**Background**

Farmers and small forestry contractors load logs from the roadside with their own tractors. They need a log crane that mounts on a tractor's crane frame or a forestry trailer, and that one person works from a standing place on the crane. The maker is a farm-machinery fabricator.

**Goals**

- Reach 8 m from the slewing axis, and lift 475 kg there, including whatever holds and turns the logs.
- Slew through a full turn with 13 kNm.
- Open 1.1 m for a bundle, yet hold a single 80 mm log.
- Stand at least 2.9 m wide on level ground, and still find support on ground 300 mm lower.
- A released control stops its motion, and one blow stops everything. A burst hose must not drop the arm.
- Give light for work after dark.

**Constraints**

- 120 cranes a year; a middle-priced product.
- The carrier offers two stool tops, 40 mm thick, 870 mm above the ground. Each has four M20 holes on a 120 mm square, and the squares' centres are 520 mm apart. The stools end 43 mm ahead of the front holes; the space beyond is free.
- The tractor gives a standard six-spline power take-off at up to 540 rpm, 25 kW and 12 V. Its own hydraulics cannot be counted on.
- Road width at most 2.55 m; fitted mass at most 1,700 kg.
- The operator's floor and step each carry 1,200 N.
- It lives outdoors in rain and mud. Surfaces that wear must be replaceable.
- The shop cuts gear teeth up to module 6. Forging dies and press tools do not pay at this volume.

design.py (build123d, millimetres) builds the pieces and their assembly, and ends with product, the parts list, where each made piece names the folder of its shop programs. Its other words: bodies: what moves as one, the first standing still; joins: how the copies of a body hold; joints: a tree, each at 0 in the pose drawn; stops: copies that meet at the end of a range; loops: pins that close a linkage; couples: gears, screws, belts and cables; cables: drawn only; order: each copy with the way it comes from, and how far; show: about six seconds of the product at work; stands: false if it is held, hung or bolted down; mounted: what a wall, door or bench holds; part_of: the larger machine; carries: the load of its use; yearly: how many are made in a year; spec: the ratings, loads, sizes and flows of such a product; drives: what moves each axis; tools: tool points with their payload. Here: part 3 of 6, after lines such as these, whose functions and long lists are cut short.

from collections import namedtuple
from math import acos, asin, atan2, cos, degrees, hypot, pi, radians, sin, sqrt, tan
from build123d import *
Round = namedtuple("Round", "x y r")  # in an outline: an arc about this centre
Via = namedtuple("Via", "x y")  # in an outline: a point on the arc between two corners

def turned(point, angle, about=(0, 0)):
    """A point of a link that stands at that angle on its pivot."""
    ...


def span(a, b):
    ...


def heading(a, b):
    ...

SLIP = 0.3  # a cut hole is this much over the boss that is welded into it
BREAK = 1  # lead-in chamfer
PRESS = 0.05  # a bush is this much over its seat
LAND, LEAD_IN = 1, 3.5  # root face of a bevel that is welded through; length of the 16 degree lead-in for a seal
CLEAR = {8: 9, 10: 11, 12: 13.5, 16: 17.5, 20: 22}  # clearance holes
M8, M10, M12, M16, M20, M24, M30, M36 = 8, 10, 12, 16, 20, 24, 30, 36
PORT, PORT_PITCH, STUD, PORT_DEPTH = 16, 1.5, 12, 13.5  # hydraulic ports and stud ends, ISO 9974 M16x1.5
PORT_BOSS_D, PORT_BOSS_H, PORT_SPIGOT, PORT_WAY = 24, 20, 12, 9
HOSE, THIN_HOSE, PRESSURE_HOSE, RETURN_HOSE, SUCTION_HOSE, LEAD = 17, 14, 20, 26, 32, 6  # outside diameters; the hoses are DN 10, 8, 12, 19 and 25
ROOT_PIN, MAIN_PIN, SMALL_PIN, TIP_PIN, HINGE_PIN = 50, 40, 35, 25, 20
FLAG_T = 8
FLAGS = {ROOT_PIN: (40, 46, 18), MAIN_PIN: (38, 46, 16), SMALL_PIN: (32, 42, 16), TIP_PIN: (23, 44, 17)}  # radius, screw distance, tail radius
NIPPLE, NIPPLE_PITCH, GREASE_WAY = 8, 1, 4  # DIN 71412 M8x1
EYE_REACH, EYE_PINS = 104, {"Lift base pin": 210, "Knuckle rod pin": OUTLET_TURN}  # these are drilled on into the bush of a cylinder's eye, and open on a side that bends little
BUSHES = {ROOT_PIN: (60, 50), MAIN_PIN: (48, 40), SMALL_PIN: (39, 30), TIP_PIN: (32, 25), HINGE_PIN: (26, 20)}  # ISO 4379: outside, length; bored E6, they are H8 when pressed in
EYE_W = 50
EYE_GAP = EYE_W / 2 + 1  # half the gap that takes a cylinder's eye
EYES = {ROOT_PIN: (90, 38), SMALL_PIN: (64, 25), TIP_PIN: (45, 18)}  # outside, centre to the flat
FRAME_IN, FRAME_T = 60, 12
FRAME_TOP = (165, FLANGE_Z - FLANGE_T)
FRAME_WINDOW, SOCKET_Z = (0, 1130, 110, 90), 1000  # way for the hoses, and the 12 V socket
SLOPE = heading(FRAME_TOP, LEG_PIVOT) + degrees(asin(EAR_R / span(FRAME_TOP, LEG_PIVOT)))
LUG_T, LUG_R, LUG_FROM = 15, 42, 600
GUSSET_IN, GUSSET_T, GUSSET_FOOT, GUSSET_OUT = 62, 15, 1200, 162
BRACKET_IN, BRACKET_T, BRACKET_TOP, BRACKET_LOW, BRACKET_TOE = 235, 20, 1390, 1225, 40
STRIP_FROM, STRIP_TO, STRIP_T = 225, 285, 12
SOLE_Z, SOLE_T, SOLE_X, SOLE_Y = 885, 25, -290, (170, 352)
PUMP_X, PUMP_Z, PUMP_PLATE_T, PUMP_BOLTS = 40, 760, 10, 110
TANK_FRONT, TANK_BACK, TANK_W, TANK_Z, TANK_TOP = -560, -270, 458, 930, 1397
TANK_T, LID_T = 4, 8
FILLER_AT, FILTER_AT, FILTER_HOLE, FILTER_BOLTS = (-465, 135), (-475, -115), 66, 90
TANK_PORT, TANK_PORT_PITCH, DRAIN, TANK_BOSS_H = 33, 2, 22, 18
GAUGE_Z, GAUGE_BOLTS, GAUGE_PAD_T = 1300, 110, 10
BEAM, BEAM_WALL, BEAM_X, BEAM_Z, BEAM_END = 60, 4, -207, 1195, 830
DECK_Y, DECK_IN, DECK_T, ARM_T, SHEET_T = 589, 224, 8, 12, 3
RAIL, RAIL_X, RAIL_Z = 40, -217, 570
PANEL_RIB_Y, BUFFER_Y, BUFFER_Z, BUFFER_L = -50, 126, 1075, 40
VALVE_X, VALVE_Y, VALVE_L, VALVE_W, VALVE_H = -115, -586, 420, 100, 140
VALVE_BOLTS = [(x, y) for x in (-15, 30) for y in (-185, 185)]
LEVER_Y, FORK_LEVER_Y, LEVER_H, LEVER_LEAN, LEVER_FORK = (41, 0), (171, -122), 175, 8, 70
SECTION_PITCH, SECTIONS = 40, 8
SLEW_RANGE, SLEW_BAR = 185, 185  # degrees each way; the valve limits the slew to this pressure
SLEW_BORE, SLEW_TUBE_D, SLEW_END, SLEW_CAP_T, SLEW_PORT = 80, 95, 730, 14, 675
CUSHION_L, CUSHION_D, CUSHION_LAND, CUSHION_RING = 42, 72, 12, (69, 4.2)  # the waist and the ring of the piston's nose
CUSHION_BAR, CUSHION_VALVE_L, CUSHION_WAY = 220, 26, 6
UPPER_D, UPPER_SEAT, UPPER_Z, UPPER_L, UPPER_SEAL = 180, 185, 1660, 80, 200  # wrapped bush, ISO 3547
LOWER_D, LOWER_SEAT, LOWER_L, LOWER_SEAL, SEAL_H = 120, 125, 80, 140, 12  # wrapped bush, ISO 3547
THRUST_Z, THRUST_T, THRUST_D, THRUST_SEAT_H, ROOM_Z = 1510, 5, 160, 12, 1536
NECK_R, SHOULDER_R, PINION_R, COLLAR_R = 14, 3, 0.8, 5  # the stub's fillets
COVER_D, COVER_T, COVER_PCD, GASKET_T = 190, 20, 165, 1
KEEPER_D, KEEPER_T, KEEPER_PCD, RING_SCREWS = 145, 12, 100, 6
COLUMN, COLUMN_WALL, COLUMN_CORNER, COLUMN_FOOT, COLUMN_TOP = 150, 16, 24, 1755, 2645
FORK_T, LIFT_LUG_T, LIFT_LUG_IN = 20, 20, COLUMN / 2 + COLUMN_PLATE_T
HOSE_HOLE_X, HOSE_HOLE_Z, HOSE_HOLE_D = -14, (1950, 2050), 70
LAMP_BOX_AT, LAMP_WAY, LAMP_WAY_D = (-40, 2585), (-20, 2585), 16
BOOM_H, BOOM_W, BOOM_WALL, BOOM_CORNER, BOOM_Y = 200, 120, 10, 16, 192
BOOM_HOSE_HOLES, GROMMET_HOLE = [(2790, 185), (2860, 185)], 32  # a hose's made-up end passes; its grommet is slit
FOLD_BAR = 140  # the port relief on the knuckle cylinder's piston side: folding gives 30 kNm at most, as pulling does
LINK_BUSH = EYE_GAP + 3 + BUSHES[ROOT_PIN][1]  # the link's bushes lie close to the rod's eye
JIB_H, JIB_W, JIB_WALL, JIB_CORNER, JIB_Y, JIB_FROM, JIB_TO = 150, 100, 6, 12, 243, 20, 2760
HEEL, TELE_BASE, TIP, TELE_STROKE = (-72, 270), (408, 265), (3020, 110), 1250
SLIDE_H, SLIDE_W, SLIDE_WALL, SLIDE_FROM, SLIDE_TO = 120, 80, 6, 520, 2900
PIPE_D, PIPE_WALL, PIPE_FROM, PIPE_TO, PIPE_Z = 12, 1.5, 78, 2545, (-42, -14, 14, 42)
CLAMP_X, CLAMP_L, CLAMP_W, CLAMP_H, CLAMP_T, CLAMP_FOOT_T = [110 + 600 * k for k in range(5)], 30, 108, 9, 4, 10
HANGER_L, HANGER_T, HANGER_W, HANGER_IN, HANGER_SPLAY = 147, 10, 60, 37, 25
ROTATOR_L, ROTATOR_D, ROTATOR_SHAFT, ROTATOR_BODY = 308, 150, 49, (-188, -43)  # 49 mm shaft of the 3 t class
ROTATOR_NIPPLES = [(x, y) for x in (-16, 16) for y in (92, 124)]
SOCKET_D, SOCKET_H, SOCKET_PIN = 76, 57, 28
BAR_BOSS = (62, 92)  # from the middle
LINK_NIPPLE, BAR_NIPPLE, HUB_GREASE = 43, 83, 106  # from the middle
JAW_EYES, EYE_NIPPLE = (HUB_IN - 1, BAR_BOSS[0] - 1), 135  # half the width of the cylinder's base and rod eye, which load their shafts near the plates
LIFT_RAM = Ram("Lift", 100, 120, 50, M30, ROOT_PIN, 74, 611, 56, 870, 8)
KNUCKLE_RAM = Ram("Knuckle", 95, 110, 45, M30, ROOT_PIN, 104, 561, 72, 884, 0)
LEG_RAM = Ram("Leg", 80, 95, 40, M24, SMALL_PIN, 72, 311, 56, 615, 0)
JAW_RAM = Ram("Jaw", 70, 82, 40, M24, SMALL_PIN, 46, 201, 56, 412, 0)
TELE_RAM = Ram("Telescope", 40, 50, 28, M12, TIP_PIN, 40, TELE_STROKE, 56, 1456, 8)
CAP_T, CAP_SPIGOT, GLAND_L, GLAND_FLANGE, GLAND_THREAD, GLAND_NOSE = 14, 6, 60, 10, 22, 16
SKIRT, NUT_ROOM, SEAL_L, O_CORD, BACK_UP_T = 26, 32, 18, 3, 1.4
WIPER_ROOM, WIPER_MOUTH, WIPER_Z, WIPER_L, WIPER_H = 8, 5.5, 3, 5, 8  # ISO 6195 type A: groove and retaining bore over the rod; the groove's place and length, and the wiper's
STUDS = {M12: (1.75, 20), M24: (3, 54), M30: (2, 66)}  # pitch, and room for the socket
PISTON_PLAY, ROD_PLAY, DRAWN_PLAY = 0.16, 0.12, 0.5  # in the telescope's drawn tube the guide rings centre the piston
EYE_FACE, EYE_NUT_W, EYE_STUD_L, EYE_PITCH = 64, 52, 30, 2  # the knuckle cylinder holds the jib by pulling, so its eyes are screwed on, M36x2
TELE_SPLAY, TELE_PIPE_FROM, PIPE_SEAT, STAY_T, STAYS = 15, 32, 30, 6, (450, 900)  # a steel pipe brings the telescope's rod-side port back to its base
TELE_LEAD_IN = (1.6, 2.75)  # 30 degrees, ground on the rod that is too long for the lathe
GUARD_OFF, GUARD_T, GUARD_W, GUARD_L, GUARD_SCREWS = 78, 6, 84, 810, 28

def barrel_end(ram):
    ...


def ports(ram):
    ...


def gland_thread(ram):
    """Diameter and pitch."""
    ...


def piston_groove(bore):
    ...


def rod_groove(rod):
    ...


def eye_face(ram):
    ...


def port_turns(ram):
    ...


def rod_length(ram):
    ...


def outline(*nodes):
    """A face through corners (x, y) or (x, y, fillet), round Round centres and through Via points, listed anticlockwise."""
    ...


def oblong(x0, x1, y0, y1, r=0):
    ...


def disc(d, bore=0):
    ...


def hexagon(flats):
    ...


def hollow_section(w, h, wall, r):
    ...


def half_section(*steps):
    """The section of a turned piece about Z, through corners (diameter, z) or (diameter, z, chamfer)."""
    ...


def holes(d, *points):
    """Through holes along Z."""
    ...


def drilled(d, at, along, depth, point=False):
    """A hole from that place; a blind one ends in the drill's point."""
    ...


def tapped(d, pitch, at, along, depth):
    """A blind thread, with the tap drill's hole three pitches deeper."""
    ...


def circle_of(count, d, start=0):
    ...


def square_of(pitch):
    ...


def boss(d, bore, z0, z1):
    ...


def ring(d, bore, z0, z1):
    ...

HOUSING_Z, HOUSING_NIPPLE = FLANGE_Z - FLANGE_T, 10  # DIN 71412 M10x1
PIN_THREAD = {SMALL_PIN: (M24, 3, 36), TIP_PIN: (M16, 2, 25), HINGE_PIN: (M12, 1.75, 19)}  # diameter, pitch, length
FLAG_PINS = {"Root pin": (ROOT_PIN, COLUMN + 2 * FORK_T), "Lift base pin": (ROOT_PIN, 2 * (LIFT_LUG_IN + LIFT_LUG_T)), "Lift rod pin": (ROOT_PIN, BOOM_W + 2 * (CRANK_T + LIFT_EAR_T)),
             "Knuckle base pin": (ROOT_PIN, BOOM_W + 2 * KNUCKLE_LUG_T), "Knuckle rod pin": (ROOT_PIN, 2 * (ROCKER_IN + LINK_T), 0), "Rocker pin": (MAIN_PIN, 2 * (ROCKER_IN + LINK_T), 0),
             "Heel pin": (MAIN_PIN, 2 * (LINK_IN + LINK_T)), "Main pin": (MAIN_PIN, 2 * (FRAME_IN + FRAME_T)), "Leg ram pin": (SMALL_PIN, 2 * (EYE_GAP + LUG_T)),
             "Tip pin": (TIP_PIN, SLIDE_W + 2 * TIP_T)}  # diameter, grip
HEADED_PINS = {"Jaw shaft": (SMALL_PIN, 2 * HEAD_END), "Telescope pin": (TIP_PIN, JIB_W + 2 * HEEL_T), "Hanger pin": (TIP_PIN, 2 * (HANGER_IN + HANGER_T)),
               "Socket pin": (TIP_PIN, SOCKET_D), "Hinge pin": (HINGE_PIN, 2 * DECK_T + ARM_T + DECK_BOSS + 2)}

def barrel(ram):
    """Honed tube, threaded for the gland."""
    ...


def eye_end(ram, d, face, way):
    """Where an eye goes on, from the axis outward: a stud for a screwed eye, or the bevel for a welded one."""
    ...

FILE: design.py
def base_cap(ram):
    neck, back = min(ram.rod, EYE_W - 4), ram.start - CAP_T
    with BuildPart() as p:
        revolve(half_section(*eye_end(ram, neck, eye_face(ram), -1), (neck, back), (ram.outside, back, 2), (ram.outside, ram.start, 2), (ram.bore - SLIP, ram.start),
                             (ram.bore - SLIP, ram.start + CAP_SPIGOT, BREAK), (0, ram.start + CAP_SPIGOT)), Axis.Z)
    return p.part


def rod(ram):
    """Chromed bar, from the piston's shoulder."""
    web, stud = NUT_ROOM - ram.piston, ram.stud
    relief = stud - 1.5 * STUDS[stud][0]
    tail = [(0, 0)] if ram is TELE_RAM else [(0, 1 - ram.piston), (stud, 1 - ram.piston, 2), (stud, web - 2), (relief, web - 2), (relief, web + 4), (stud, web + 6), (stud, 0)]
    rise, lead = TELE_LEAD_IN if ram is TELE_RAM else (BREAK, LEAD_IN)
    with BuildPart() as p:
        revolve(half_section(*tail, (ram.rod - 2 * rise, 0), (ram.rod, lead), *eye_end(ram, ram.rod, rod_length(ram), 1)[::-1]), Axis.Z)
        if ram is TELE_RAM:
            tapped(M12, 1.75, (0, 0, 0), (0, 0, 1), 25)
    return p.part


def piston(ram):
    """From its shoulder on the rod backward; the nut lies inside the skirt."""
    d, groove, back = ram.bore - (DRAWN_PLAY if ram is TELE_RAM else PISTON_PLAY), piston_groove(ram.bore), -ram.piston
    hole, room = ram.stud + (0.5 if ram is TELE_RAM else 0.1), STUDS[ram.stud][1]
    o_groove = [] if ram is TELE_RAM else [(hole, -8), (ram.stud + 1.6 * O_CORD, -8), (ram.stud + 1.6 * O_CORD, -12), (hole, -12)]
    with BuildPart() as p:
        revolve(half_section((room, back, BREAK), (ram.bore - 6, back, BREAK), (ram.bore - 6, back + SKIRT), (d, back + SKIRT, BREAK), (d, -6 - SEAL_L),
                             (groove, -6 - SEAL_L), (groove, -6), (d, -6), (d, 0, BREAK), (hole, 0, BREAK), *o_groove, (hole, back + NUT_ROOM), (room, back + NUT_ROOM)), Axis.Z)
    return p.part


def gland(ram):
    """From the face under its flange; grooves for wiper, rod seal, and O-ring with back-up ring."""
    (thread, pitch), bore, seal = gland_thread(ram), ram.rod + ROD_PLAY, rod_groove(ram.rod)
    pocket, mouth, lip = ram.rod + WIPER_ROOM, ram.rod + WIPER_MOUTH, WIPER_Z + WIPER_L
    pilot, groove, nose = ram.bore - (DRAWN_PLAY if ram is TELE_RAM else 0.1), ram.bore - 1.6 * O_CORD, GLAND_NOSE - GLAND_L
    with BuildPart() as p:
        revolve(half_section((bore, -GLAND_L, BREAK), (ram.bore - 6, -GLAND_L, BREAK), (ram.bore - 6, nose), (pilot, nose, BREAK), (pilot, -38), (groove, -38), (groove, -32.5),
                             (pilot, -32.5), (pilot, -GLAND_THREAD), (thread, (thread - pilot) / 2 - GLAND_THREAD), (thread, -4), (thread - 1.5 * pitch, -4), (thread - 1.5 * pitch, 0),
                             (ram.outside, 0), (ram.outside, GLAND_FLANGE, BREAK), (mouth, GLAND_FLANGE), (mouth, lip), (pocket, lip), (pocket, WIPER_Z), (bore, WIPER_Z),
                             (bore, -8), (seal, -8), (seal, -16), (bore, -16)), Axis.Z)
        for x, y in circle_of(2, (ram.outside + pocket) / 2):
            drilled(4 if ram is TELE_RAM else 6, (x, y, GLAND_FLANGE), (0, 0, -1), 5, point=True)
    return p.part


def make_lift_barrel():
    return barrel(LIFT_RAM)


def make_lift_base_cap():
    return base_cap(LIFT_RAM)


def make_lift_rod():
    return rod(LIFT_RAM)


def make_lift_piston():
    return piston(LIFT_RAM)


def make_lift_gland():
    return gland(LIFT_RAM)


def make_knuckle_barrel():
    return barrel(KNUCKLE_RAM)


def make_knuckle_base_cap():
    return base_cap(KNUCKLE_RAM)


def make_knuckle_rod():
    return rod(KNUCKLE_RAM)


def make_knuckle_piston():
    return piston(KNUCKLE_RAM)


def make_knuckle_gland():
    return gland(KNUCKLE_RAM)


def make_leg_barrel():
    return barrel(LEG_RAM)


def make_leg_base_cap():
    return base_cap(LEG_RAM)


def make_leg_rod():
    return rod(LEG_RAM)


def make_leg_piston():
    return piston(LEG_RAM)


def make_leg_gland():
    return gland(LEG_RAM)


def make_jaw_barrel():
    return barrel(JAW_RAM)


def make_jaw_base_cap():
    return base_cap(JAW_RAM)


def make_jaw_rod():
    return rod(JAW_RAM)


def make_jaw_piston():
    return piston(JAW_RAM)


def make_jaw_gland():
    return gland(JAW_RAM)


def make_telescope_barrel():
    return barrel(TELE_RAM)


def make_telescope_base_cap():
    return base_cap(TELE_RAM)


def make_telescope_rod():
    return rod(TELE_RAM)


def make_telescope_piston():
    return piston(TELE_RAM)


def make_telescope_gland():
    return gland(TELE_RAM)


def eye(pin, width, greased=False):
    """A ring with a flat toward +X, where it is welded on."""
    (d, flat), bore = EYES[pin], TIP_PIN + 0.2 if pin == TIP_PIN else BUSHES[pin][0]
    with BuildPart() as p:
        add(boss(d, bore, -width / 2, width / 2))
        split(bisect_by=Plane.YZ.offset(flat), keep=Keep.BOTTOM)
        if greased:
            drilled(NIPPLE, (0, 0, 0), (*turned((1, 0), EYE_NIPPLE), 0), d)
    return p.part


def make_large_eye():
    return eye(ROOT_PIN, EYE_W)


def make_knuckle_eye():
    bore = BUSHES[ROOT_PIN][0]
    with BuildPart() as p:
        extrude(outline(Round(0, 0, EYES[ROOT_PIN][0] / 2), (EYE_FACE, -EYE_NUT_W / 2, 3), (EYE_FACE, EYE_NUT_W / 2, 3)), EYE_W / 2, both=True)
        holes(bore, (0, 0))
        drilled(M36, (EYE_FACE, 0, 0), (-1, 0, 0), EYE_FACE)
    return p.part


def make_small_eye():
    return eye(SMALL_PIN, EYE_W)


def make_jaw_base_eye():
    return eye(SMALL_PIN, 2 * JAW_EYES[0], greased=True)


def make_jaw_rod_eye():
    return eye(SMALL_PIN, 2 * JAW_EYES[1], greased=True)


def make_telescope_base_eye():
    return eye(TIP_PIN, JIB_W - 2 * JIB_WALL - 3)


def make_telescope_rod_eye():  # tapped for the screw that keeps its pin
    with BuildPart() as p:
        add(eye(TIP_PIN, SLIDE_W - 2 * SLIDE_WALL - 3))
        drilled(M8, (0, 0, 0), (0, -1, 0), EYES[TIP_PIN][0])
    return p.part


TELE_PIPE_OFF = TELE_RAM.outside / 2 + PORT_BOSS_H + 12


def make_telescope_pipe():
    return ring(PIPE_D, PIPE_D - 2 * PIPE_WALL, TELE_PIPE_FROM, ports(TELE_RAM)[1] - PIPE_SEAT)


def make_pipe_stay():
    r = TELE_RAM.outside / 2
    with BuildPart() as p:
        extrude(outline(turned((r, 0), -30), Round(TELE_PIPE_OFF, 0, PIPE_D), turned((r, 0), 30), Via(r, 0)), STAY_T)
        holes(PIPE_D + 0.5, (TELE_PIPE_OFF, 0))
    return p.part


def make_port_boss():
    with BuildPart() as p:
        add(port_blank())
        drilled(PORT, (0, 0, PORT_BOSS_H), (0, 0, -1), PORT_DEPTH)
        drilled(PORT - PORT_PITCH, (0, 0, PORT_BOSS_H), (0, 0, -1), PORT_DEPTH + 2.5, point=True)
    return p.part


def port_blank():
    with BuildPart() as p:
        revolve(half_section((PORT_WAY, -4), (PORT_SPIGOT, -4, 0.5), (PORT_SPIGOT, 0), (PORT_BOSS_D, 0), (PORT_BOSS_D, PORT_BOSS_H, BREAK), (PORT_WAY, PORT_BOSS_H)), Axis.Z)
    return p.part


def make_barrel_shoe():  # steadies the telescope cylinder's head in the extension, against buckling
    high, wide, off = SLIDE_H / 2 - SLIDE_WALL - 1, SLIDE_W / 2 - SLIDE_WALL - 1, TELE_BASE[1] - JIB_Y
    with BuildPart() as p:
        extrude(oblong(-high - off, high - off, -wide, wide, 8), TELE_RAM.collar)
        holes(gland_thread(TELE_RAM)[0] + 0.5, (0, 0))
    return p.part


def make_guard_collar():
    r, out, half = LIFT_RAM.outside / 2 + 6, GUARD_OFF + GUARD_T + 12, GUARD_W / 2 + 12
    with BuildPart() as p:
        extrude(outline((-out, half, 8), (-out, -half, 8), Round(0, 0, r)), LIFT_RAM.collar)
        extrude(outline(Round(20, -r - 18, 16), (45, -40), (-5, -55)), LIFT_RAM.collar)
        holes(gland_thread(LIFT_RAM)[0] + 0.4, (0, 0))
        extrude(oblong(-GUARD_OFF - GUARD_T - 1, 1 - GUARD_OFF, -GUARD_W / 2 - 1, GUARD_W / 2 + 1), LIFT_RAM.collar, mode=Mode.SUBTRACT)
    return p.part


def make_guard_block():
    with BuildPart() as p:
        extrude(Plane.XY.offset(EYES[ROOT_PIN][0] / 2) * oblong(-10, 10, -EYE_W / 2, EYE_W / 2), GUARD_OFF - EYES[ROOT_PIN][0] / 2)
        for y in (GUARD_SCREWS / 2, -GUARD_SCREWS / 2):
            tapped(M8, 1.25, (0, y, GUARD_OFF), (0, 0, -1), 17)
    return p.part


def make_rod_guard():
    with BuildPart() as p:
        extrude(oblong(18 - GUARD_L, 18, -GUARD_W / 2, GUARD_W / 2, 10), GUARD_T)
        holes(CLEAR[M8], (0, GUARD_SCREWS / 2), (0, -GUARD_SCREWS / 2))
        with BuildSketch():
            with Locations((-135, 0)):
                SlotOverall(170, 30)
            with Locations((-500, 0)):
                SlotOverall(460, 30)
        extrude(amount=GUARD_T, mode=Mode.SUBTRACT)
    return p.part


# ---------------------------------------------------------------- bought parts

FLATS = {8: 13, 10: 16, 12: 18, 16: 24, 20: 30, 24: 36, 30: 46}
BOLT_HEAD = {8: 5.3, 10: 6.4, 12: 7.5, 16: 10, 20: 12.5}
SOCKET_HEAD = {8: (13, 6), 10: (16, 8), 12: (18, 10), 20: (30, 17)}  # diameter, key
NUT_HEIGHT = {8: (6.8, 9.1), 12: (10.8, 14.4), 16: (14.8, 19.6), 20: (16.9, 20), 24: (21.5, 28.7), 30: (22, 30)}  # hexagon, overall
WASHERS = {8: (8.4, 16, 1.6), 10: (10.5, 20, 2), 12: (13, 24, 2.5), 16: (17, 30, 3), 20: (21, 37, 3), 24: (25, 44, 4)}


def hex_bolt(d, length):
    with BuildPart() as p:
        extrude(hexagon(FLATS[d]), BOLT_HEAD[d])
        extrude(disc(d), -length)
    return p.part


def cap_screw(d, length):
    head, key = SOCKET_HEAD[d]
    with BuildPart() as p:
        revolve(half_section((0, -length), (d, -length, 0.6), (d, 0), (head, 0), (head, d, d / 10), (0, d)), Axis.Z)
        extrude(Plane.XY.offset(d) * hexagon(key), -0.55 * d, mode=Mode.SUBTRACT)
    return p.part


def set_screw(d, length):
    with BuildPart() as p:
        revolve(half_section((0, -length), (d, -length, d / 8), (d, 0), (0, 0)), Axis.Z)
        extrude(hexagon(d / 2), -0.4 * d, mode=Mode.SUBTRACT)
    return p.part


def lock_nut(d):
    with BuildPart() as p:
        extrude(hexagon(FLATS[d]), NUT_HEIGHT[d][0])
        revolve(half_section((0, 0), (0.94 * FLATS[d], 0), (0.94 * FLATS[d], NUT_HEIGHT[d][1], d / 10), (0, NUT_HEIGHT[d][1])), Axis.Z)
        Hole(d / 2)
    return p.part


def washer(d):
    bore, outside, t = WASHERS[d]
    return ring(outside, bore, 0, t)


def o_ring(bore, cord):
    with BuildPart() as p:
        Torus((bore + cord) / 2, cord / 2)
    return p.part


def bush(bore, outside, length):
    with BuildPart() as p:
        revolve(half_section((bore, -length, 0.5), (outside + PRESS, -length, BREAK), (outside + PRESS, 0, 0.5), (bore, 0, 0.5)), Axis.Z)
    return p.part


def greased_bush(d, hole):
    """Its cross hole lies that far from its face, and clears the nipple's tip."""
    with BuildPart() as p:
        add(bush(d, *BUSHES[d]))
        drilled(NIPPLE + 1, (0, 0, -hole), (-1, 0, 0), d)
    return p.part


def make_link_bush():
    return greased_bush(ROOT_PIN, LINK_BUSH - LINK_NIPPLE)


def make_bar_bush():
    return greased_bush(SMALL_PIN, BAR_BOSS[1] - BAR_NIPPLE)


def lip_seal(shaft, outside):
    with BuildPart() as p:
        revolve(half_section((outside + 0.3, 0), (outside + 0.3, SEAL_H), (shaft + 3, SEAL_H), (shaft - 1, 3), (shaft + 4, 1), (shaft + 9, SEAL_H - 3), (outside - 5, SEAL_H - 3), (outside - 5, 0)), Axis.Z)
    return p.part


def piston_seal(bore):
    """Compact seal: a rubber lip between two guide rings."""
    lip = 0.22 * (bore - piston_groove(bore))
    with BuildPart() as p:
        revolve(half_section((piston_groove(bore), 0.1), (bore - 0.05, 0.1), (bore - 0.05, 6), (bore + lip, 7), (bore + lip, SEAL_L - 7), (bore - 0.05, SEAL_L - 6), (bore - 0.05, SEAL_L - 0.1),
                             (piston_groove(bore), SEAL_L - 0.1)), Axis.Z)
    return p.part


def rod_seal(d, length):
    with BuildPart() as p:
        revolve(half_section((d - 1, 0.3), (rod_groove(d), 0.3), (rod_groove(d), length - 0.3), (d + 0.4, length - 0.3)), Axis.Z)
    return p.part


def wiper(d):
    """Its foot snaps into the groove, and its lip stands out of the gland."""
    with BuildPart() as p:
        revolve(half_section((d + 1.5, 0.1), (d + WIPER_ROOM, 0.1), (d + WIPER_ROOM, WIPER_L - 0.1), (d + WIPER_MOUTH - 0.5, WIPER_L - 0.1), (d + 1, WIPER_H), (d - 1, WIPER_H),
                             (d + 1.5, WIPER_L - 1)), Axis.Z)
    return p.part


def make_cushion_ring():
    floor, width = CUSHION_RING
    return ring(SLEW_BORE + 1.2, floor, 0.1, width - 0.1)


def make_cushion_valve():
    return set_screw(M20, CUSHION_VALVE_L)


def back_up_ring(bore):
    return ring(bore - 0.02, bore - 1.6 * O_CORD, 0, BACK_UP_T)


def make_piston_nut():
    return lock_nut(M30)


def make_bonded_seal():
    return ring(18, 12.7, 0, 1.5)


def make_leg_bush():
    return bush(SMALL_PIN, BUSHES[SMALL_PIN][0], EYE_W)


def grease_nipple(d):
    with BuildPart() as p:
        extrude(hexagon(d + 1), 3)
        revolve(half_section((2, -5.5), (d, -5.5), (d, 0), (5, 0), (5, 5.5), (6.5, 7), (6.5, 8.5), (4, 10), (2, 10)), Axis.Z)
    return p.part


def make_grease_nipple():
    return grease_nipple(NIPPLE)


def make_housing_nipple():
    return grease_nipple(HOUSING_NIPPLE)


def elbow(reach, d):
    with BuildPart() as p:
        extrude(disc(PORT), -STUD)
        extrude(hexagon(22), 5)
        extrude(oblong(-10, 10, -10, 10, 4), 22)
        extrude(Plane((0, 0, 12), z_dir=(1, 0, 0)) * disc(14), reach)
        extrude(Plane((16, 0, 12), z_dir=(1, 0, 0)) * hexagon(19), 10)
        if d:
            extrude(Plane((32, 0, 12), z_dir=(1, 0, 0)) * disc(d), reach - 32)
        drilled(PORT_WAY, (0, 0, -STUD), (0, 0, 1), STUD + 15)
        drilled(PORT_WAY, (0, 0, 12), (1, 0, 0), reach)
    return p.part


FERRULE, SHORT_ELBOW, BURST_L = 80, 28, 100
PIPE_NUT, PIPE_GRIP = 22, 14  # 12L nut of ISO 8434-1, across flats; how far the pipe goes in


def make_hose_elbow():
    return elbow(FERRULE, 22)


def make_burst_valve():
    return elbow(BURST_L, 24)


def make_pipe_burst_valve():
    with BuildPart() as p:
        add(elbow(PIPE_SEAT, 0))
        extrude(Plane((PIPE_SEAT - 2, 0, 12), z_dir=(1, 0, 0)) * hexagon(PIPE_NUT), PIPE_GRIP + 2)
        drilled(PORT_WAY, (0, 0, 12), (1, 0, 0), PIPE_SEAT)
        drilled(PIPE_D, (PIPE_SEAT, 0, 12), (1, 0, 0), PIPE_GRIP)
    return p.part


def make_port_elbow():
    return elbow(SHORT_ELBOW, 0)


UNION_OUT, UNION_IN = 16, 26


def make_bulkhead_union():
    with BuildPart() as p:
        extrude(hexagon(22), 7)
        revolve(half_section((0, -UNION_IN), (PORT, -UNION_IN, 1), (PORT, UNION_OUT, 1), (0, UNION_OUT)), Axis.Z)
        Hole(PORT_WAY / 2)
    return p.part


def make_bulkhead_nut():
    with BuildPart() as p:
        extrude(hexagon(22), 6)
        Hole(PORT / 2)
    return p.part


def plug(d, flats, length=STUD):
    with BuildPart() as p:
        extrude(hexagon(flats), 8)
        extrude(disc(d), -length)
    return p.part


def make_oil_plug():
    return plug(PORT, 19)


def make_drain_plug():
    return plug(DRAIN, 27, 14)


def make_check_valve():
    with BuildPart() as p:
        extrude(Plane.XY.offset(3 - PORT_BOSS_H) * oblong(-42, 42, -18, 18, 3), 36)
        extrude(Plane((0, 0, 10), z_dir=(1, 0, 0)) * disc(10), CHECK_SPAN / 2, both=True)
        for way in (1, -1):
            with Locations((way * CHECK_SPAN / 2, 0, 0)):
                add(plug(PORT, 19))
                add(ring(22, 0, 0, 20))
            extrude(Plane((way * CHECK_PORT[0], 18, CHECK_PORT[2]), z_dir=(0, 1, 0)) * hexagon(17), CHECK_PORT[1] - 18)
    return p.part


CHECK_SPAN = ports(LEG_RAM)[1] - ports(LEG_RAM)[0]
CHECK_PORT, RETURN_RISE = (22, 30, 6), 52


def make_return_bend():
    with BuildPart() as p:
        with BuildLine(Plane.XZ):
            ThreePointArc((0, 25), (RETURN_RISE / 2, 25 + RETURN_RISE / 2), (RETURN_RISE, 25))
        with BuildSketch(Plane.XY.offset(25)):
            Circle(PIPE_D / 2 - 0.5)
        sweep()
        extrude(disc(PIPE_D + 4), 25)
        extrude(Plane.XY.offset(-PIPE_GRIP) * hexagon(PIPE_NUT), PIPE_GRIP + 2)
        extrude(Plane((RETURN_RISE, 0, -20)) * disc(HOSE + 4), 45)
        drilled(PIPE_D, (0, 0, -PIPE_GRIP), (0, 0, 1), PIPE_GRIP)
    return p.part


def make_pipe_union():
    with BuildPart() as p:
        extrude(disc(HOSE + 4), -UNION_OUT)
        extrude(Plane.XY.offset(-2) * hexagon(PIPE_NUT), PIPE_GRIP + 2)
        drilled(PIPE_D, (0, 0, 0), (0, 0, 1), PIPE_GRIP)
        Hole(PORT_WAY / 2)
    return p.part


def make_clamp_shell():
    with BuildPart() as p:
        extrude(oblong(-CLAMP_L / 2, CLAMP_L / 2, -CLAMP_W / 2, CLAMP_W / 2, 4), CLAMP_H - 0.3)
        for y in PIPE_Z:
            drilled(PIPE_D, (-CLAMP_L, y, CLAMP_H), (1, 0, 0), 2 * CLAMP_L)
        holes(CLEAR[M8], (0, 0))
    return p.part


def grommet(bore, hole, wall):
    with BuildPart() as p:
        revolve(half_section((bore, -wall - 2), (hole + 2, -wall - 2), (hole + 2, -wall), (hole, -wall), (hole, 0), (hole + 4, 0), (hole + 4, 2, 1), (bore, 2)), Axis.Z)
    return p.part


def make_grommet():
    return grommet(HOSE + 1, GROMMET_HOLE, BOOM_WALL)


def make_column_grommet():
    return grommet(HOSE_HOLE_D - 6, HOSE_HOLE_D, COLUMN_WALL)


def make_lead_grommet():
    with BuildPart() as p:
        revolve(half_section((7, -12), (LAMP_WAY_D + 0.8, -12, BREAK), (LAMP_WAY_D + 0.8, 0), (LAMP_WAY_D + 6, 0), (LAMP_WAY_D + 6, 3, BREAK), (7, 3)), Axis.Z)
    return p.part


def make_lead_sleeve():  # it lines the two leads' way through the fork and the column's wall, under the switch
    with BuildPart() as p:
        revolve(half_section((LAMP_WAY_D - 3, -FORK_T - COLUMN_WALL), (LAMP_WAY_D + 0.8, -FORK_T - COLUMN_WALL, BREAK), (LAMP_WAY_D + 0.8, 0), (LAMP_WAY_D - 3, 0)), Axis.Z)
    return p.part


def make_window_trim():
    w, h = FRAME_WINDOW[2:]
    with BuildPart() as p:
        for grown, z, t in ((3, 0, 2), (0, -FRAME_T, FRAME_T), (1, -FRAME_T - 2, 2)):
            extrude(Plane.XY.offset(z) * hollow_section(w + 2 * grown, h + 2 * grown, 3 + grown, 30 + grown), t)
    return p.part


def make_upper_bush():
    with BuildPart() as p:
        add(bush(UPPER_D, UPPER_SEAT, UPPER_L))
        drilled(NIPPLE, (0, 0, -UPPER_L / 2), (-1, 0, 0), UPPER_SEAT)
    return p.part


def make_lower_bush():
    return bush(LOWER_D, LOWER_SEAT, LOWER_L)


def make_thrust_washer():
    return ring(THRUST_D, LOWER_D + 2 * SHOULDER_R + 1, 0, THRUST_T)


def make_upper_seal():
    return lip_seal(UPPER_D, UPPER_SEAL)


def make_lower_seal():
    return lip_seal(LOWER_D, LOWER_SEAL)

def make_cover_gasket():
    with BuildPart() as p:
        extrude(disc(COVER_D, LOWER_SEAL + 2), GASKET_T)
        holes(CLEAR[M8], *circle_of(RING_SCREWS, COVER_PCD))
    return p.part


def make_filler_cap():
    with BuildPart() as p:
        revolve(half_section((0, -90), (28, -90), (28, -LID_T - TANK_BOSS_H), (TANK_PORT, -LID_T - TANK_BOSS_H), (TANK_PORT, 0), (56, 0), (56, 10), (78, 10, 2), (78, 52, 6), (0, 52)), Axis.Z)
        with PolarLocations(41, 12):
            Cylinder(4, 34, align=(Align.CENTER, Align.CENTER, Align.MIN), mode=Mode.SUBTRACT)
    return p.part


def make_return_filter():
    with BuildPart() as p:
        revolve(half_section((0, -210), (28, -210), (28, -160), (FILTER_HOLE - 2, -150), (FILTER_HOLE - 2, 0), (74, 0), (74, 44), (96, 48), (96, 60, 4), (0, 64)), Axis.Z)
        extrude(disc(112), 8)
        extrude(Plane((0, 0, 27), z_dir=(1, 0, 0)) * disc(34), 56)
        for x, y in circle_of(2, 100, 45):
            extrude(Plane((x, y, 46)) * disc(16), 20)
        for way in (1, -1):
            drilled(CLEAR[M8], (0, way * FILTER_BOLTS / 2, 0), (0, 0, 1), 8)
            drilled(15, (0, way * FILTER_BOLTS / 2, 8), (0, 0, 1), 60)
    return p.part


def make_suction_strainer():
    with BuildPart() as p:
        extrude(hexagon(41), 12)
        revolve(half_section((0, -130), (30, -130), (30, -TANK_BOSS_H), (TANK_PORT, -TANK_BOSS_H), (TANK_PORT, 0), (30, 0), (30, 48, 3), (0, 48)), Axis.Z)
        extrude(Plane((0, 0, 32), z_dir=(1, 0, 0)) * disc(25), 45)
    return p.part


def make_level_gauge():
    with BuildPart() as p:
        extrude(oblong(-GAUGE_BOLTS / 2 - 18, GAUGE_BOLTS / 2 + 18, -19, 19, 14), 18)
        extrude(Plane.XY.offset(14) * oblong(-38, 38, -8, 8, 4), 4, mode=Mode.SUBTRACT)
        for way in (1, -1):
            drilled(M10 + 0.5, (way * GAUGE_BOLTS / 2, 0, 0), (0, 0, 1), 12)
            drilled(26, (way * GAUGE_BOLTS / 2, 0, 12), (0, 0, 1), 6)
    return p.part


def make_gauge_glass():
    with BuildPart() as p:
        extrude(Plane.XY.offset(14) * oblong(-38, 38, -8, 8, 4), 4)
    return p.part


def make_gauge_screw():
    with BuildPart() as p:
        add(hex_bolt(M10, 30))
        drilled(GREASE_WAY, (0, 0, -30), (0, 0, 1), 26)
        drilled(3, (-M10, 0, -6), (1, 0, 0), 2 * M10)
    return p.part


def make_buffer():
    with BuildPart() as p:
        revolve(half_section((0, -16), (M8, -16), (M8, 0), (35, 0), (33, BUFFER_L), (0, BUFFER_L)), Axis.Z)
        fillet(p.edges().sort_by(Axis.Z)[-1], 10)
    return p.part


VALVE = (f"8-section valve bank, 60 l/min, relief 200 bar, slew limited to {SLEW_BAR} bar, port reliefs (knuckle's fold side {FOLD_BAR} bar), vented leg spools, "
         "two single and two three-function levers, latching dump valve")
VALVE_PORT_Z, VALVE_NIPPLE = (28, 62), 16
VALVE_PORTS = [((k - (SECTIONS - 1) / 2) * SECTION_PITCH, z) for k in range(SECTIONS) for z in VALVE_PORT_Z]
VALVE_IN, VALVE_OUT = (VALVE_L / 2 - 20, 45), (15, VALVE_L / 2, 45)
LEVER_D, LEVER_BALL, LEVER_L, LEVER_THROW, LEVER_TWIST = 10, 20, LEVER_H + 30, 12, 15
LEVER_SEATS = [Pos(0, y, VALVE_H - 30) * Rot(0, -LEVER_LEAN, 0) for y in LEVER_Y + FORK_LEVER_Y]
TEE_SEATS = [Pos(VALVE_W / 2, y, z) * Rot(0, 90, 0) * Rot(0, 0, -90) for y, z in VALVE_PORTS[:2]]
UNION_HEX, UNION_L, TEE_OUT = 8, 19, 24
STOP_SEAT, STOP_TRAVEL, STOP_COLLAR, STOP_SUNK = Pos(-25, VALVE_L / 2, 98) * Rot(-90, 0, 0), 6, (14, 4), 8


def make_valve_bank():
    half, neck, (collar, t) = VALVE_W / 2, LEVER_D / cos(radians(LEVER_THROW)) + 0.1, STOP_COLLAR
    with BuildPart() as p:
        extrude(Plane.XZ * outline((-half, 0), (half, 0), (half, 85), (half - 8, VALVE_H + 4, 8), (-half, VALVE_H - 24, 8)), VALVE_L / 2, both=True)
        for k in range(SECTIONS + 1):
            extrude(Plane((half, (k - SECTIONS / 2) * SECTION_PITCH, 0)) * oblong(-2, 1, -1, 1), 85, mode=Mode.SUBTRACT)
        for y, z in VALVE_PORTS[len(TEE_SEATS):] + [VALVE_IN]:
            extrude(Plane((half, y, z), z_dir=(1, 0, 0)) * hexagon(20), VALVE_NIPPLE)
        for seat in TEE_SEATS:
            drilled(PORT, seat.position, (-1, 0, 0), PORT_DEPTH)
        for x, y in VALVE_BOLTS:
            drilled(M8, (x, y, 0), (0, 0, 1), 16)
        extrude(Plane(VALVE_OUT, z_dir=(0, 1, 0)) * hexagon(27), VALVE_NIPPLE)
        for seat in LEVER_SEATS:
            revolve(seat * half_section((0, 0), (neck, 0), (neck + 80 * tan(radians(LEVER_THROW)), 40), (0, 40)), seat.z_axis, mode=Mode.SUBTRACT)
            with Locations(seat):
                Sphere(LEVER_BALL / 2 + 0.05, mode=Mode.SUBTRACT)
        drilled(LEVER_D + 0.1, STOP_SEAT.position, (0, -1, 0), STOP_SUNK)
        drilled(collar + 0.2, (STOP_SEAT * Pos(0, 0, -STOP_SUNK)).position, (0, -1, 0), t + STOP_TRAVEL)
    return p.part


def make_stop_knob():  # struck in, it opens the pump's line to the tank until it is pulled out again
    collar, t = STOP_COLLAR
    with BuildPart() as p:
        revolve(half_section((0, -STOP_SUNK - t), (collar, -STOP_SUNK - t), (collar, -STOP_SUNK), (LEVER_D, -STOP_SUNK), (LEVER_D, 14), (40, 14, 2), (40, 30, 6), (0, 30)), Axis.Z)
    return p.part


def make_stud_union():
    with BuildPart() as p:
        extrude(hexagon(22), UNION_HEX)
        extrude(Plane.XY.offset(-STUD) * disc(PORT), STUD + UNION_L)
        Hole(PORT_WAY / 2)
    return p.part


def make_slew_tee():  # only its swivel nut is turned, onto a stud union
    with BuildPart() as p:
        add(elbow(SHORT_ELBOW, 0))
        extrude(Plane.XY.offset(UNION_HEX + 1 - TEE_OUT) * hexagon(19), TEE_OUT - UNION_HEX - 3)
        extrude(disc(14), 12 + SHORT_ELBOW)
        extrude(Plane.XY.offset(28) * hexagon(19), 10)
        Hole(PORT_WAY / 2)
        drilled(PORT, (0, 0, UNION_L - TEE_OUT), (0, 0, -1), UNION_L)
        drilled(PORT_WAY, (0, 0, 12), (1, 0, 0), SHORT_ELBOW)
    return p.part


def make_valve_lever():
    with BuildPart() as p:
        revolve(half_section((0, 0), (LEVER_D, 0), (LEVER_D, LEVER_L - 13), (M8, LEVER_L - 13), (M8, LEVER_L - 2), (0, LEVER_L - 2)), Axis.Z)
        Sphere(LEVER_BALL / 2)
    return p.part


def make_forked_lever():  # pushed, leant and twisted, it works three spools
    with BuildPart() as p:
        with BuildLine(Plane.YZ):
            FilletPolyline((0, LEVER_L - 85), (LEVER_FORK, LEVER_L - 45), (LEVER_FORK, LEVER_L - 2), radius=18)
        with BuildSketch(Plane((0, 0, LEVER_L - 85), z_dir=(0, LEVER_FORK, 40))):
            Circle(4)
        sweep()
        add(make_valve_lever())
    return p.part


def make_lever_knob():
    with BuildPart() as p:
        Sphere(14)
        split(bisect_by=Plane.XY.offset(-13))
        drilled(M8, (0, 0, -13), (0, 0, 1), 14)
    return p.part


GEARBOX_L, PUMP_FLANGE, PUMP_SCREWS, PUMP_PORT = 95, 16, 80, (70, 195)
PTO_NECK, PTO_L, PTO_D, PTO_ROOT, PTO_SPLINE = 24, 76, 34.87, 28.9, 8.69  # 1 3/8 inch six-spline stub, ISO 500 type 1


def make_pump_gearbox():  # a standard drive shaft joins its stub to the tractor's
    with BuildPart() as p:
        extrude(oblong(-75, 75, -75, 75, 20), GEARBOX_L)
        extrude(disc(62), -PTO_NECK)
        with BuildSketch(Plane.XY.offset(-PTO_NECK)):
            with PolarLocations(0, 3):
                Rectangle(PTO_D + 1, PTO_SPLINE)
            Circle(PTO_ROOT / 2)
            Circle(PTO_D / 2, mode=Mode.INTERSECT)
        extrude(amount=-PTO_L)
        for x, y in square_of(PUMP_BOLTS):
            drilled(M12, (x, y, 0), (0, 0, 1), 23)
        for x, y in square_of(PUMP_SCREWS):
            drilled(M10, (x, y, GEARBOX_L), (0, 0, -1), 18)
    return p.part


def make_pump():
    with BuildPart() as p:
        extrude(Plane.XY.offset(GEARBOX_L) * oblong(-52, 52, -52, 52, 12), PUMP_FLANGE)
        holes(CLEAR[M10], *square_of(PUMP_SCREWS))
        revolve(half_section((0, GEARBOX_L), (84, GEARBOX_L), (94, 150), (94, 225, 8), (0, 225)), Axis.Z)
        extrude(Plane((0, 0, PUMP_PORT[1]), z_dir=(1, 0, 0)) * disc(30), PUMP_PORT[0])
        extrude(Plane((0, 0, PUMP_PORT[1]), z_dir=(0, 1, 0)) * hexagon(24), PUMP_PORT[0])
    return p.part


LAMP_STUD, LENS = 16, oblong(-41, 41, 26, 104, 13)


def make_work_lamp():
    with BuildPart() as p:
        extrude(disc(28), 26)
        extrude(Plane.YZ.offset(-22) * oblong(-45, 45, 22, 108, 16), 52)
        with BuildSketch(Plane.YZ.offset(-22)):
            with Locations((0, 65)), GridLocations(12, 0, 5, 1):
                Rectangle(5, 66)
        extrude(amount=8, mode=Mode.SUBTRACT)
        extrude(Plane.YZ.offset(30) * LENS, -2, mode=Mode.SUBTRACT)
        extrude(disc(M8), -LAMP_STUD)
    return p.part


def make_lamp_lens():
    with BuildPart() as p:
        extrude(Plane.YZ.offset(28) * LENS, 4)
    return p.part


def make_lamp_switch():
    with BuildPart() as p:
        extrude(oblong(-22, 30, -18, 18, 6), 42)
        drilled(CLEAR[M8], (0, 0, 0), (0, 0, 1), 6)
        drilled(15, (0, 0, 6), (0, 0, 1), 36)
    return p.part


def make_supply_socket():
    with BuildPart() as p:
        revolve(half_section((0, -FRAME_T - 4), (PORT, -FRAME_T - 4), (PORT, 0), (30, 0), (30, 26, 3), (0, 26)), Axis.Z)
        extrude(hexagon(32), 6)
    return p.part


ROTATOR = "rotator, hydraulic vane motor 3 t, endless, 735 Nm at 175 bar, 49 mm shaft, bushed eye"
NIPPLE_Z, NIPPLE_L = ROTATOR_BODY[0] + 80, 30


def make_rotator():  # from its pin
    (low, top), d = ROTATOR_BODY, ROTATOR_D
    with BuildPart() as p:
        revolve(half_section((ROTATOR_SHAFT + 0.1, low), (d - 6, low, 6), (d - 6, low + 22), (d - 14, low + 26), (d - 14, low + 58), (d, low + 62, 3), (d, low + 84, 5),
                             (d - 16, low + 92), (d - 30, top - 12, 8), (0, top - 12), (0, low + 80), (ROTATOR_SHAFT + 0.1, low + 80)), Axis.Z)
        extrude(Plane.XY.offset(low + 84) * oblong(-46, 46, -46, 46, 12), top - low - 84)
        extrude(Plane.XY.offset(low + 64) * outline((60, 40), Round(0, 150, 36), (-60, 40)), 16)
        extrude(Plane.XY.offset(low + 64) * oblong(-20, 20, 146, 168, 10), 16, mode=Mode.SUBTRACT)
        for x, y in ROTATOR_NIPPLES:
            drilled(PORT, (x, y, NIPPLE_Z), (0, 0, -1), PORT_DEPTH)
        add(rotator_lug())
    return p.part


def rotator_lug():
    half = HANGER_IN - 0.5
    with BuildPart() as p:
        extrude(Plane.YZ * outline((-26, ROTATOR_BODY[1]), (26, ROTATOR_BODY[1]), (26, -20), (68, -10, 4), Round(0, 92, 16), (-68, -10, 4), (-26, -20)), half, both=True)
        extrude(Plane.XZ * outline((-half, -50), (half, -50), (half, 35), (8, 110), (-8, 110), (-half, 35)), 80, both=True, mode=Mode.INTERSECT)
        drilled(TIP_PIN + 0.05, (-half, 0, 0), (1, 0, 0), 2 * half)
    return p.part


def make_rotator_nipple():
    with BuildPart() as p:
        extrude(hexagon(22), 12)
        extrude(Plane.XY.offset(-STUD) * disc(PORT), STUD + NIPPLE_L)
        Hole(PORT_WAY / 2)
    return p.part


SHAFT_PORT_Z = SOCKET_H + 22 - ROTATOR_L


def make_rotator_shaft():
    with BuildPart() as p:
        revolve(half_section((0, 2 - ROTATOR_L), (ROTATOR_SHAFT, 2 - ROTATOR_L, 2), (ROTATOR_SHAFT, ROTATOR_BODY[0] + 79.9), (0, ROTATOR_BODY[0] + 79.9)), Axis.Z)
        drilled(TIP_PIN, (0, -ROTATOR_SHAFT, SOCKET_PIN - ROTATOR_L), (0, 1, 0), 2 * ROTATOR_SHAFT)
        for x in (11, -11):
            extrude(Plane((x, 0, SHAFT_PORT_Z), z_dir=(0, -1, 0)) * disc(16), 50)
    return p.part


# ---------------------------------------------------------------- where each copy stands, and how it goes in

# Welds are MAG fillets; bevelled ends (column tube, barrels, caps, rods) are welded through. All screws in tapped holes, glands, slew tubes and slew pistons
# are set with a locking sealant, which the joins name only where nothing else holds
PLACES, BODIES, JOINS = {}, {"base": []}, []
SIDE = Rot(90, 0, 0)  # drawing plane along the boom; its z points to the platform's side
ACROSS, OPPOSITE = Rot(0, 0, -90) * SIDE, Rot(0, 0, 90) * SIDE  # drawing planes across the machine
ALONG = Location(Plane((0, 0, 0), x_dir=(0, 1, 0), z_dir=(1, 0, 0)))  # lays a tube along a drawing plane's x
HERE, FLIP, SIDES = Location(), Rot(180, 0, 0), (1, -1)
X, Y, Z, BACK, LEFT, DOWN = (1, 0, 0), (0, 1, 0), (0, 0, 1), (0, 0, -1), (-1, 0, 0), (0, -1, 0)


def at(point, angle=0):
    return Pos(point[0], point[1]) * Rot(0, 0, angle)


def layer(side, inner, t):
    """One of a pair of plates."""
    return Pos(0, 0, inner if side > 0 else -inner - t)


def facing(side, z):
    return Pos(0, 0, side * z) * (HERE if side > 0 else FLIP)


def cross(y):
    """A plate that lies between two side plates, its thickness from y upward."""
    return Pos(0, y) * Rot(-90, 0, 0)


def toward(point, way):
    return Location(Plane(point, z_dir=way))


def spot(frame, point=(0, 0, 0)):
    return [round(v, 3) for v in (STAND * frame * Pos(*point)).position]


def direction(frame, way=Z):
    return [round(v, 6) for v in (frame * Pos(*way)).position - frame.position]


def copies(name, piece):
    return [STAND * place * piece for place in PLACES[name]]


class Job:
    """A weldment or sub-assembly: its copies in the order in which they go in."""

    def __init__(self, name, body, frame=HERE):
        self.name, self.body, self.frame, self.steps = name, body, frame, []

    def step(self, what, way, travel):
        self.steps.append({"put": [what], "from": way, "travel": travel} if self.steps else {"put": [what]})

    def copy(self, piece, place, body):
        PLACES.setdefault(piece, []).append(self.frame * place)
        name = f"{piece}-{len(PLACES[piece])}"
        BODIES.setdefault(body or self.body, []).append(name)
        return name

    def put(self, piece, place=HERE, way=Z, travel=60, body=None, then=None, **joins):
        """The way it comes from is in the piece's own axes; then: the rest of its way out."""
        name = self.copy(piece, place, body)
        JOINS.extend([name, other, how] for how, others in joins.items() for other in others)
        self.step(name, direction(self.frame * place, way), travel)
        if then:
            self.steps[-1] = {"put": [name], "path": [direction(self.frame * place, move) for move in ([travel * v for v in way], then)]}
        return name

    def with_it(self, piece, place, body=None):
        """A further part of the unit that was put last."""
        self.steps[-1]["put"].append(name := self.copy(piece, place, body))
        return name

    def add(self, job, way, travel):
        """A group that was built aside; its way is in its own frame."""
        self.steps.append({"group": job.name, "steps": job.steps})
        self.steps.append({"put": ["@" + job.name], "from": direction(job.frame, way), "travel": travel} if len(self.steps) > 1 else {"put": ["@" + job.name]})

    def pair(self, piece, place, inner, t, way=None, **joins):
        return [self.put(piece, place * layer(side, inner, t), way or (0, 0, side), **joins) for side in SIDES]

    def bolt(self, d, length, place, grip=None, kind="Bolt", body=None):
        """With a grip, it takes a lock nut on the other side."""
        name = self.put(f"{kind} M{d}x{length}", place, travel=length + 2, body=body)
        if grip:
            self.put(f"Lock nut M{d}", place * facing(-1, grip), travel=length - grip + 2, body=body)
        return name

    def washered(self, d, length, place, body=None):
        self.put(f"Washer M{d}", place, travel=5, body=body)
        self.bolt(d, length, place * Pos(0, 0, WASHERS[d][2]), body=body)

    def preloaded(self, length, place, grip, kind, low_room=False):
        """M20 of class 10.9, drawn to 500 Nm, with a washer on each side."""
        t = WASHERS[M20][2]
        self.put("Washer M20", place, travel=5)
        if low_room:  # the nut is slid in from the side, and the screw is turned into it
            self.put("Washer M20", place * facing(-1, grip), X, 60)
            self.put("Lock nut M20", place * facing(-1, grip + t), X, 60)
        name = self.bolt(M20, length, place * Pos(0, 0, t), kind=kind)
        if not low_room:
            self.put("Washer M20", place * facing(-1, grip), travel=length - grip)
            self.put("Lock nut M20", place * facing(-1, grip + t), travel=length - grip - 2 * t + 1)
        return name

    def bulkhead(self, place, t):
        self.put("Bulkhead union", place, travel=30)
        self.put("Bulkhead nut", place * facing(-1, t), travel=UNION_IN)

    def bushes(self, d, place, half, host, sides=SIDES):
        for side in sides:
            self.put(f"Bush {d}", place * facing(side, half), travel=2 * half + 5 if len(sides) == 1 else BUSHES[d][1] + 5, press=[host])

    def flag_pin(self, kind, place, body, side=1):
        d, grip, *flush = FLAG_PINS[kind]
        head = place * facing(side, grip / 2)
        pin = Job(f"{kind.lower()} {len(PLACES.get(kind, [])) + 1}", body, self.frame * head)
        pin.put(f"Flag {d}", travel=15, weld=[pin.put(kind)])
        pin.put("Housing nipple" if kind in EYE_PINS else "Grease nipple", Pos(0, 0, FLAG_T), travel=10)
        self.add(pin, Z, grip + 30)
        self.washered(M10, 20, head * Pos(FLAGS[d][1], 0, FLAG_T), body)
        if flush:
            tail = head * facing(-1, grip)
            self.put("Rocker keeper", tail, body=body, travel=20)
            self.bolt(M12, 25, tail * Pos(0, 0, FLAG_T), body=body)
            self.washered(M10, 20, tail * Pos(FLAGS[d][1], 0, FLAG_T), body)
        elif d >= MAIN_PIN:
            self.put("End washer", head * facing(-1, grip + 0.5), body=body, travel=20)
            self.bolt(M12, 25, head * facing(-1, grip + 0.5 + FLAG_T), body=body)

    def headed_pin(self, kind, head, body):
        d, grip = HEADED_PINS[kind]
        self.put(kind, head, travel=grip + PIN_THREAD[d][2] + 5, body=body)
        self.pin_nut(d, head * facing(-1, grip + 0.5), body)

    def pin_nut(self, d, shoulder, body=None):
        thread, _, length = PIN_THREAD[d]
        self.put(f"Washer M{thread}", shoulder, travel=length + 2, body=body)
        self.put(f"Lock nut M{thread}", shoulder * Pos(0, 0, WASHERS[thread][2]), travel=length, body=body)


Built = namedtuple("Built", "job barrel rod cap piston gland frame ports")


def cylinder(ram, name, frame, length, port_turn, bodies, fittings, eyes):
    """Builds one double-acting cylinder along the x of that frame, with the eyes that far apart."""
    axis, end = ALONG * Rot(0, 0, port_turn), barrel_end(ram) + ram.collar
    shoulder = axis * Pos(0, 0, length - eye_face(ram) - rod_length(ram))
    job, fixing = Job(name + " cylinder", bodies[0], frame), "glue" if ram is KNUCKLE_RAM else "weld"  # a screwed eye is drawn tight with locking sealant
    tube = job.put(f"{ram.name} barrel", axis)
    cap = job.put(f"{ram.name} base cap", axis, BACK, 20, weld=[tube])
    base_eye = job.put(eyes + " base eye", FLIP, LEFT, EYE_STUD_L + 5, **{fixing: [cap]})
    mouths = [axis * Rot(0, 0, turn) * Pos(ram.outside / 2, 0, along) * Rot(0, 90, 0) for along, turn in zip(ports(ram), port_turns(ram))]
    for mouth in mouths:
        job.put("Port boss", mouth, travel=10, weld=[tube])
    for along in STAYS if ram is TELE_RAM else ():
        job.put("Pipe stay", axis * Rot(0, 0, TELE_SPLAY) * Pos(0, 0, along), X, 20, weld=[tube])
    stem = Job(name + " rod", bodies[1], frame)
    bar = stem.put(f"{ram.name} rod", shoulder)
    rod_eye = stem.put(eyes + " rod eye", at((length, 0), 180), LEFT, EYE_STUD_L + 5, **{fixing: [bar]})
    if ram is LIFT_RAM:
        stem.put("Guard block", at((length, 0)) * Rot(90, 0, 0), travel=20, weld=[rod_eye])
    if ram.collar:
        job.put("Guard collar" if ram is LIFT_RAM else "Barrel shoe", ALONG * Pos(0, 0, barrel_end(ram)), travel=20)
    for part, place, host, half in zip((job, stem), (FLIP, at((length, 0), 180)), (base_eye, rod_eye), JAW_EYES):
        if ram is JAW_RAM:
            part.bushes(ram.pin, place, half, host)
            part.put("Grease nipple", place * Rot(0, 0, EYE_NIPPLE) * toward((EYES[ram.pin][0] / 2, 0, 0), X), travel=10)
        elif ram is not TELE_RAM:
            part.put("Leg bush" if ram is LEG_RAM else f"Bush {ram.pin}", place * Pos(0, 0, EYE_W / 2), travel=EYE_W + 5, press=[host])
    head = Job(name + " gland", bodies[0], frame * axis * Pos(0, 0, end))
    guide = head.put(f"{ram.name} gland")
    head.put(f"Rod seal {ram.rod}", Pos(0, 0, -16), travel=30)
    head.put(f"Wiper {ram.rod}", Pos(0, 0, WIPER_Z), travel=15)
    head.put(f"Back-up ring {ram.bore}", Pos(0, 0, -34), BACK, 30)
    head.put(f"O-ring {ram.bore - 5}x{O_CORD}", Pos(0, 0, -36), BACK, 30)
    stem.add(head, BACK, ram.closed)
    plunger = Job(name + " piston", bodies[1], frame * shoulder)
    disk = plunger.put(f"{ram.name} piston")
    plunger.put(f"Piston seal {ram.bore}", Pos(0, 0, -6 - SEAL_L), travel=30)
    if ram is not TELE_RAM:
        plunger.put(f"O-ring {ram.stud - 1}x{O_CORD}", Pos(0, 0, -10), travel=15)
    stem.add(plunger, BACK, ram.piston + 5)
    seat = shoulder * facing(-1, ram.piston - NUT_ROOM)
    if ram is TELE_RAM:
        stem.put("Bonded seal", seat, travel=40)
        stem.bolt(M12, 45, seat * Pos(0, 0, 1.5), kind="Screw")
    else:
        stem.put("Piston nut" if ram.stud == M30 else "Lock nut M24", seat, travel=40)
    job.add(stem, X, ram.closed)
    seats = [mouth * Pos(0, 0, PORT_BOSS_H) for mouth in mouths] if len(fittings) == 2 else [mouths[0] * Pos(-CHECK_SPAN / 2, 0, PORT_BOSS_H)]
    ends = [seat * Rot(0, 0, turn) for seat, (_, turn) in zip(seats, fittings)]
    fitted = [job.put(piece, place, travel=12) for place, (piece, _) in zip(ends, fittings)]
    if ram is TELE_RAM:
        line = axis * Rot(0, 0, TELE_SPLAY) * Pos(TELE_PIPE_OFF, 0)
        pipe = job.put("Telescope pipe", line, BACK, ram.closed, crimp=fitted[1:])
        job.put("Pipe union", line * Pos(0, 0, TELE_PIPE_FROM), BACK, 16, crimp=[pipe])
        ends[1] = line * Pos(0, 0, TELE_PIPE_FROM)
    if ram is LIFT_RAM:
        guard = at((length, 0)) * Rot(90, 0, 0) * Pos(0, 0, GUARD_OFF)
        job.put("Rod guard", guard, X, GUARD_L, body=bodies[1])
        for y in (GUARD_SCREWS / 2, -GUARD_SCREWS / 2):
            job.bolt(M8, 20, guard * Pos(0, y, GUARD_T), body=bodies[1])
    return Built(job, tube, bar, cap, disk, guide, frame, [frame * e for e in ends])


def between(frame, base, end):
    """The frame and the length of a cylinder that joins two pins."""
    return frame * at(base, heading(base, end)), span(base, end)


# Base frame
crane = Job("crane", "base")
base = Job("base frame", "base")
plates = [base.put("Frame plate", ACROSS * layer(-1, FRAME_IN, FRAME_T))]
diaphragms = base.pair("Frame diaphragm", SIDE, BRACKET_IN, BRACKET_T, weld=plates)
webs = base.pair("Frame web", SIDE, GUSSET_IN, GUSSET_T, weld=plates)
plates.append(base.put("Frame plate", ACROSS * layer(1, FRAME_IN, FRAME_T), weld=webs + diaphragms))
belly = base.put("Frame belly", ACROSS, DOWN, 400, weld=plates)
covers = [base.put("Frame cover", plane, Y, 120, weld=[*plates, web]) for plane, web in zip((ACROSS, OPPOSITE), webs)]
head_ring = base.put("Head ring", travel=80, weld=plates + covers)
flange = base.put("Slew flange", Pos(0, 0, FRAME_TOP[1]), weld=[head_ring, *plates])
for plate, turn in zip(plates, (0, 180)):
    base.pair("Flange gusset", Rot(0, 0, turn) * SIDE, GUSSET_IN, GUSSET_T, X, weld=[plate, head_ring, flange])
for plane, cover in zip((ACROSS, OPPOSITE), covers):
    base.pair("Frame lug", plane * at(FRAME_TOP, SLOPE), EYE_GAP, LUG_T, Y, weld=[cover])
pump_plate = base.put("Pump plate", OPPOSITE * Pos(0, PUMP_Z, PUMP_X), DOWN, weld=[belly])
base.put("Shaft guard", OPPOSITE * Pos(0, PUMP_Z, PUMP_X), BACK, weld=[pump_plate])
brackets, soles = [], []
for side in SIDES:
    soles.append(base.put("Sole plate", Pos(0, 0, SOLE_Z) if side < 0 else Pos(0, 0, SOLE_Z + SOLE_T) * FLIP, LEFT, weld=plates[1:]))
    brackets.append(base.put("Tank bracket", SIDE * layer(side, BRACKET_IN, BRACKET_T), LEFT, weld=[plates[1], soles[-1]]))
    base.put("Tank strip", ACROSS * Pos(0, 0, -TANK_BACK - TANK_T - STRIP_T) if side > 0 else OPPOSITE * Pos(0, 0, TANK_BACK + TANK_T), (0, 0, side),
             weld=[brackets[-1], soles[-1]])
DECK = SIDE * Pos(0, 0, DECK_Y)
beam = base.put("Platform beam", SIDE * at((BEAM_X, BEAM_Z)), weld=brackets[:1])
tray = base.put("Valve tray", SIDE, weld=[beam])
base.put("Tray end", SIDE * Pos(0, 0, BEAM_END), weld=[beam, tray])
cheeks = [base.put("Platform cheek", DECK * layer(side, DECK_IN, DECK_T), DOWN, 10, weld=[beam]) for side in SIDES]
rail = base.put("Platform rail", DECK * at((RAIL_X, RAIL_Z)), LEFT, weld=cheeks)
panel = base.put("Back panel", DECK, LEFT, weld=[*cheeks, rail, beam])
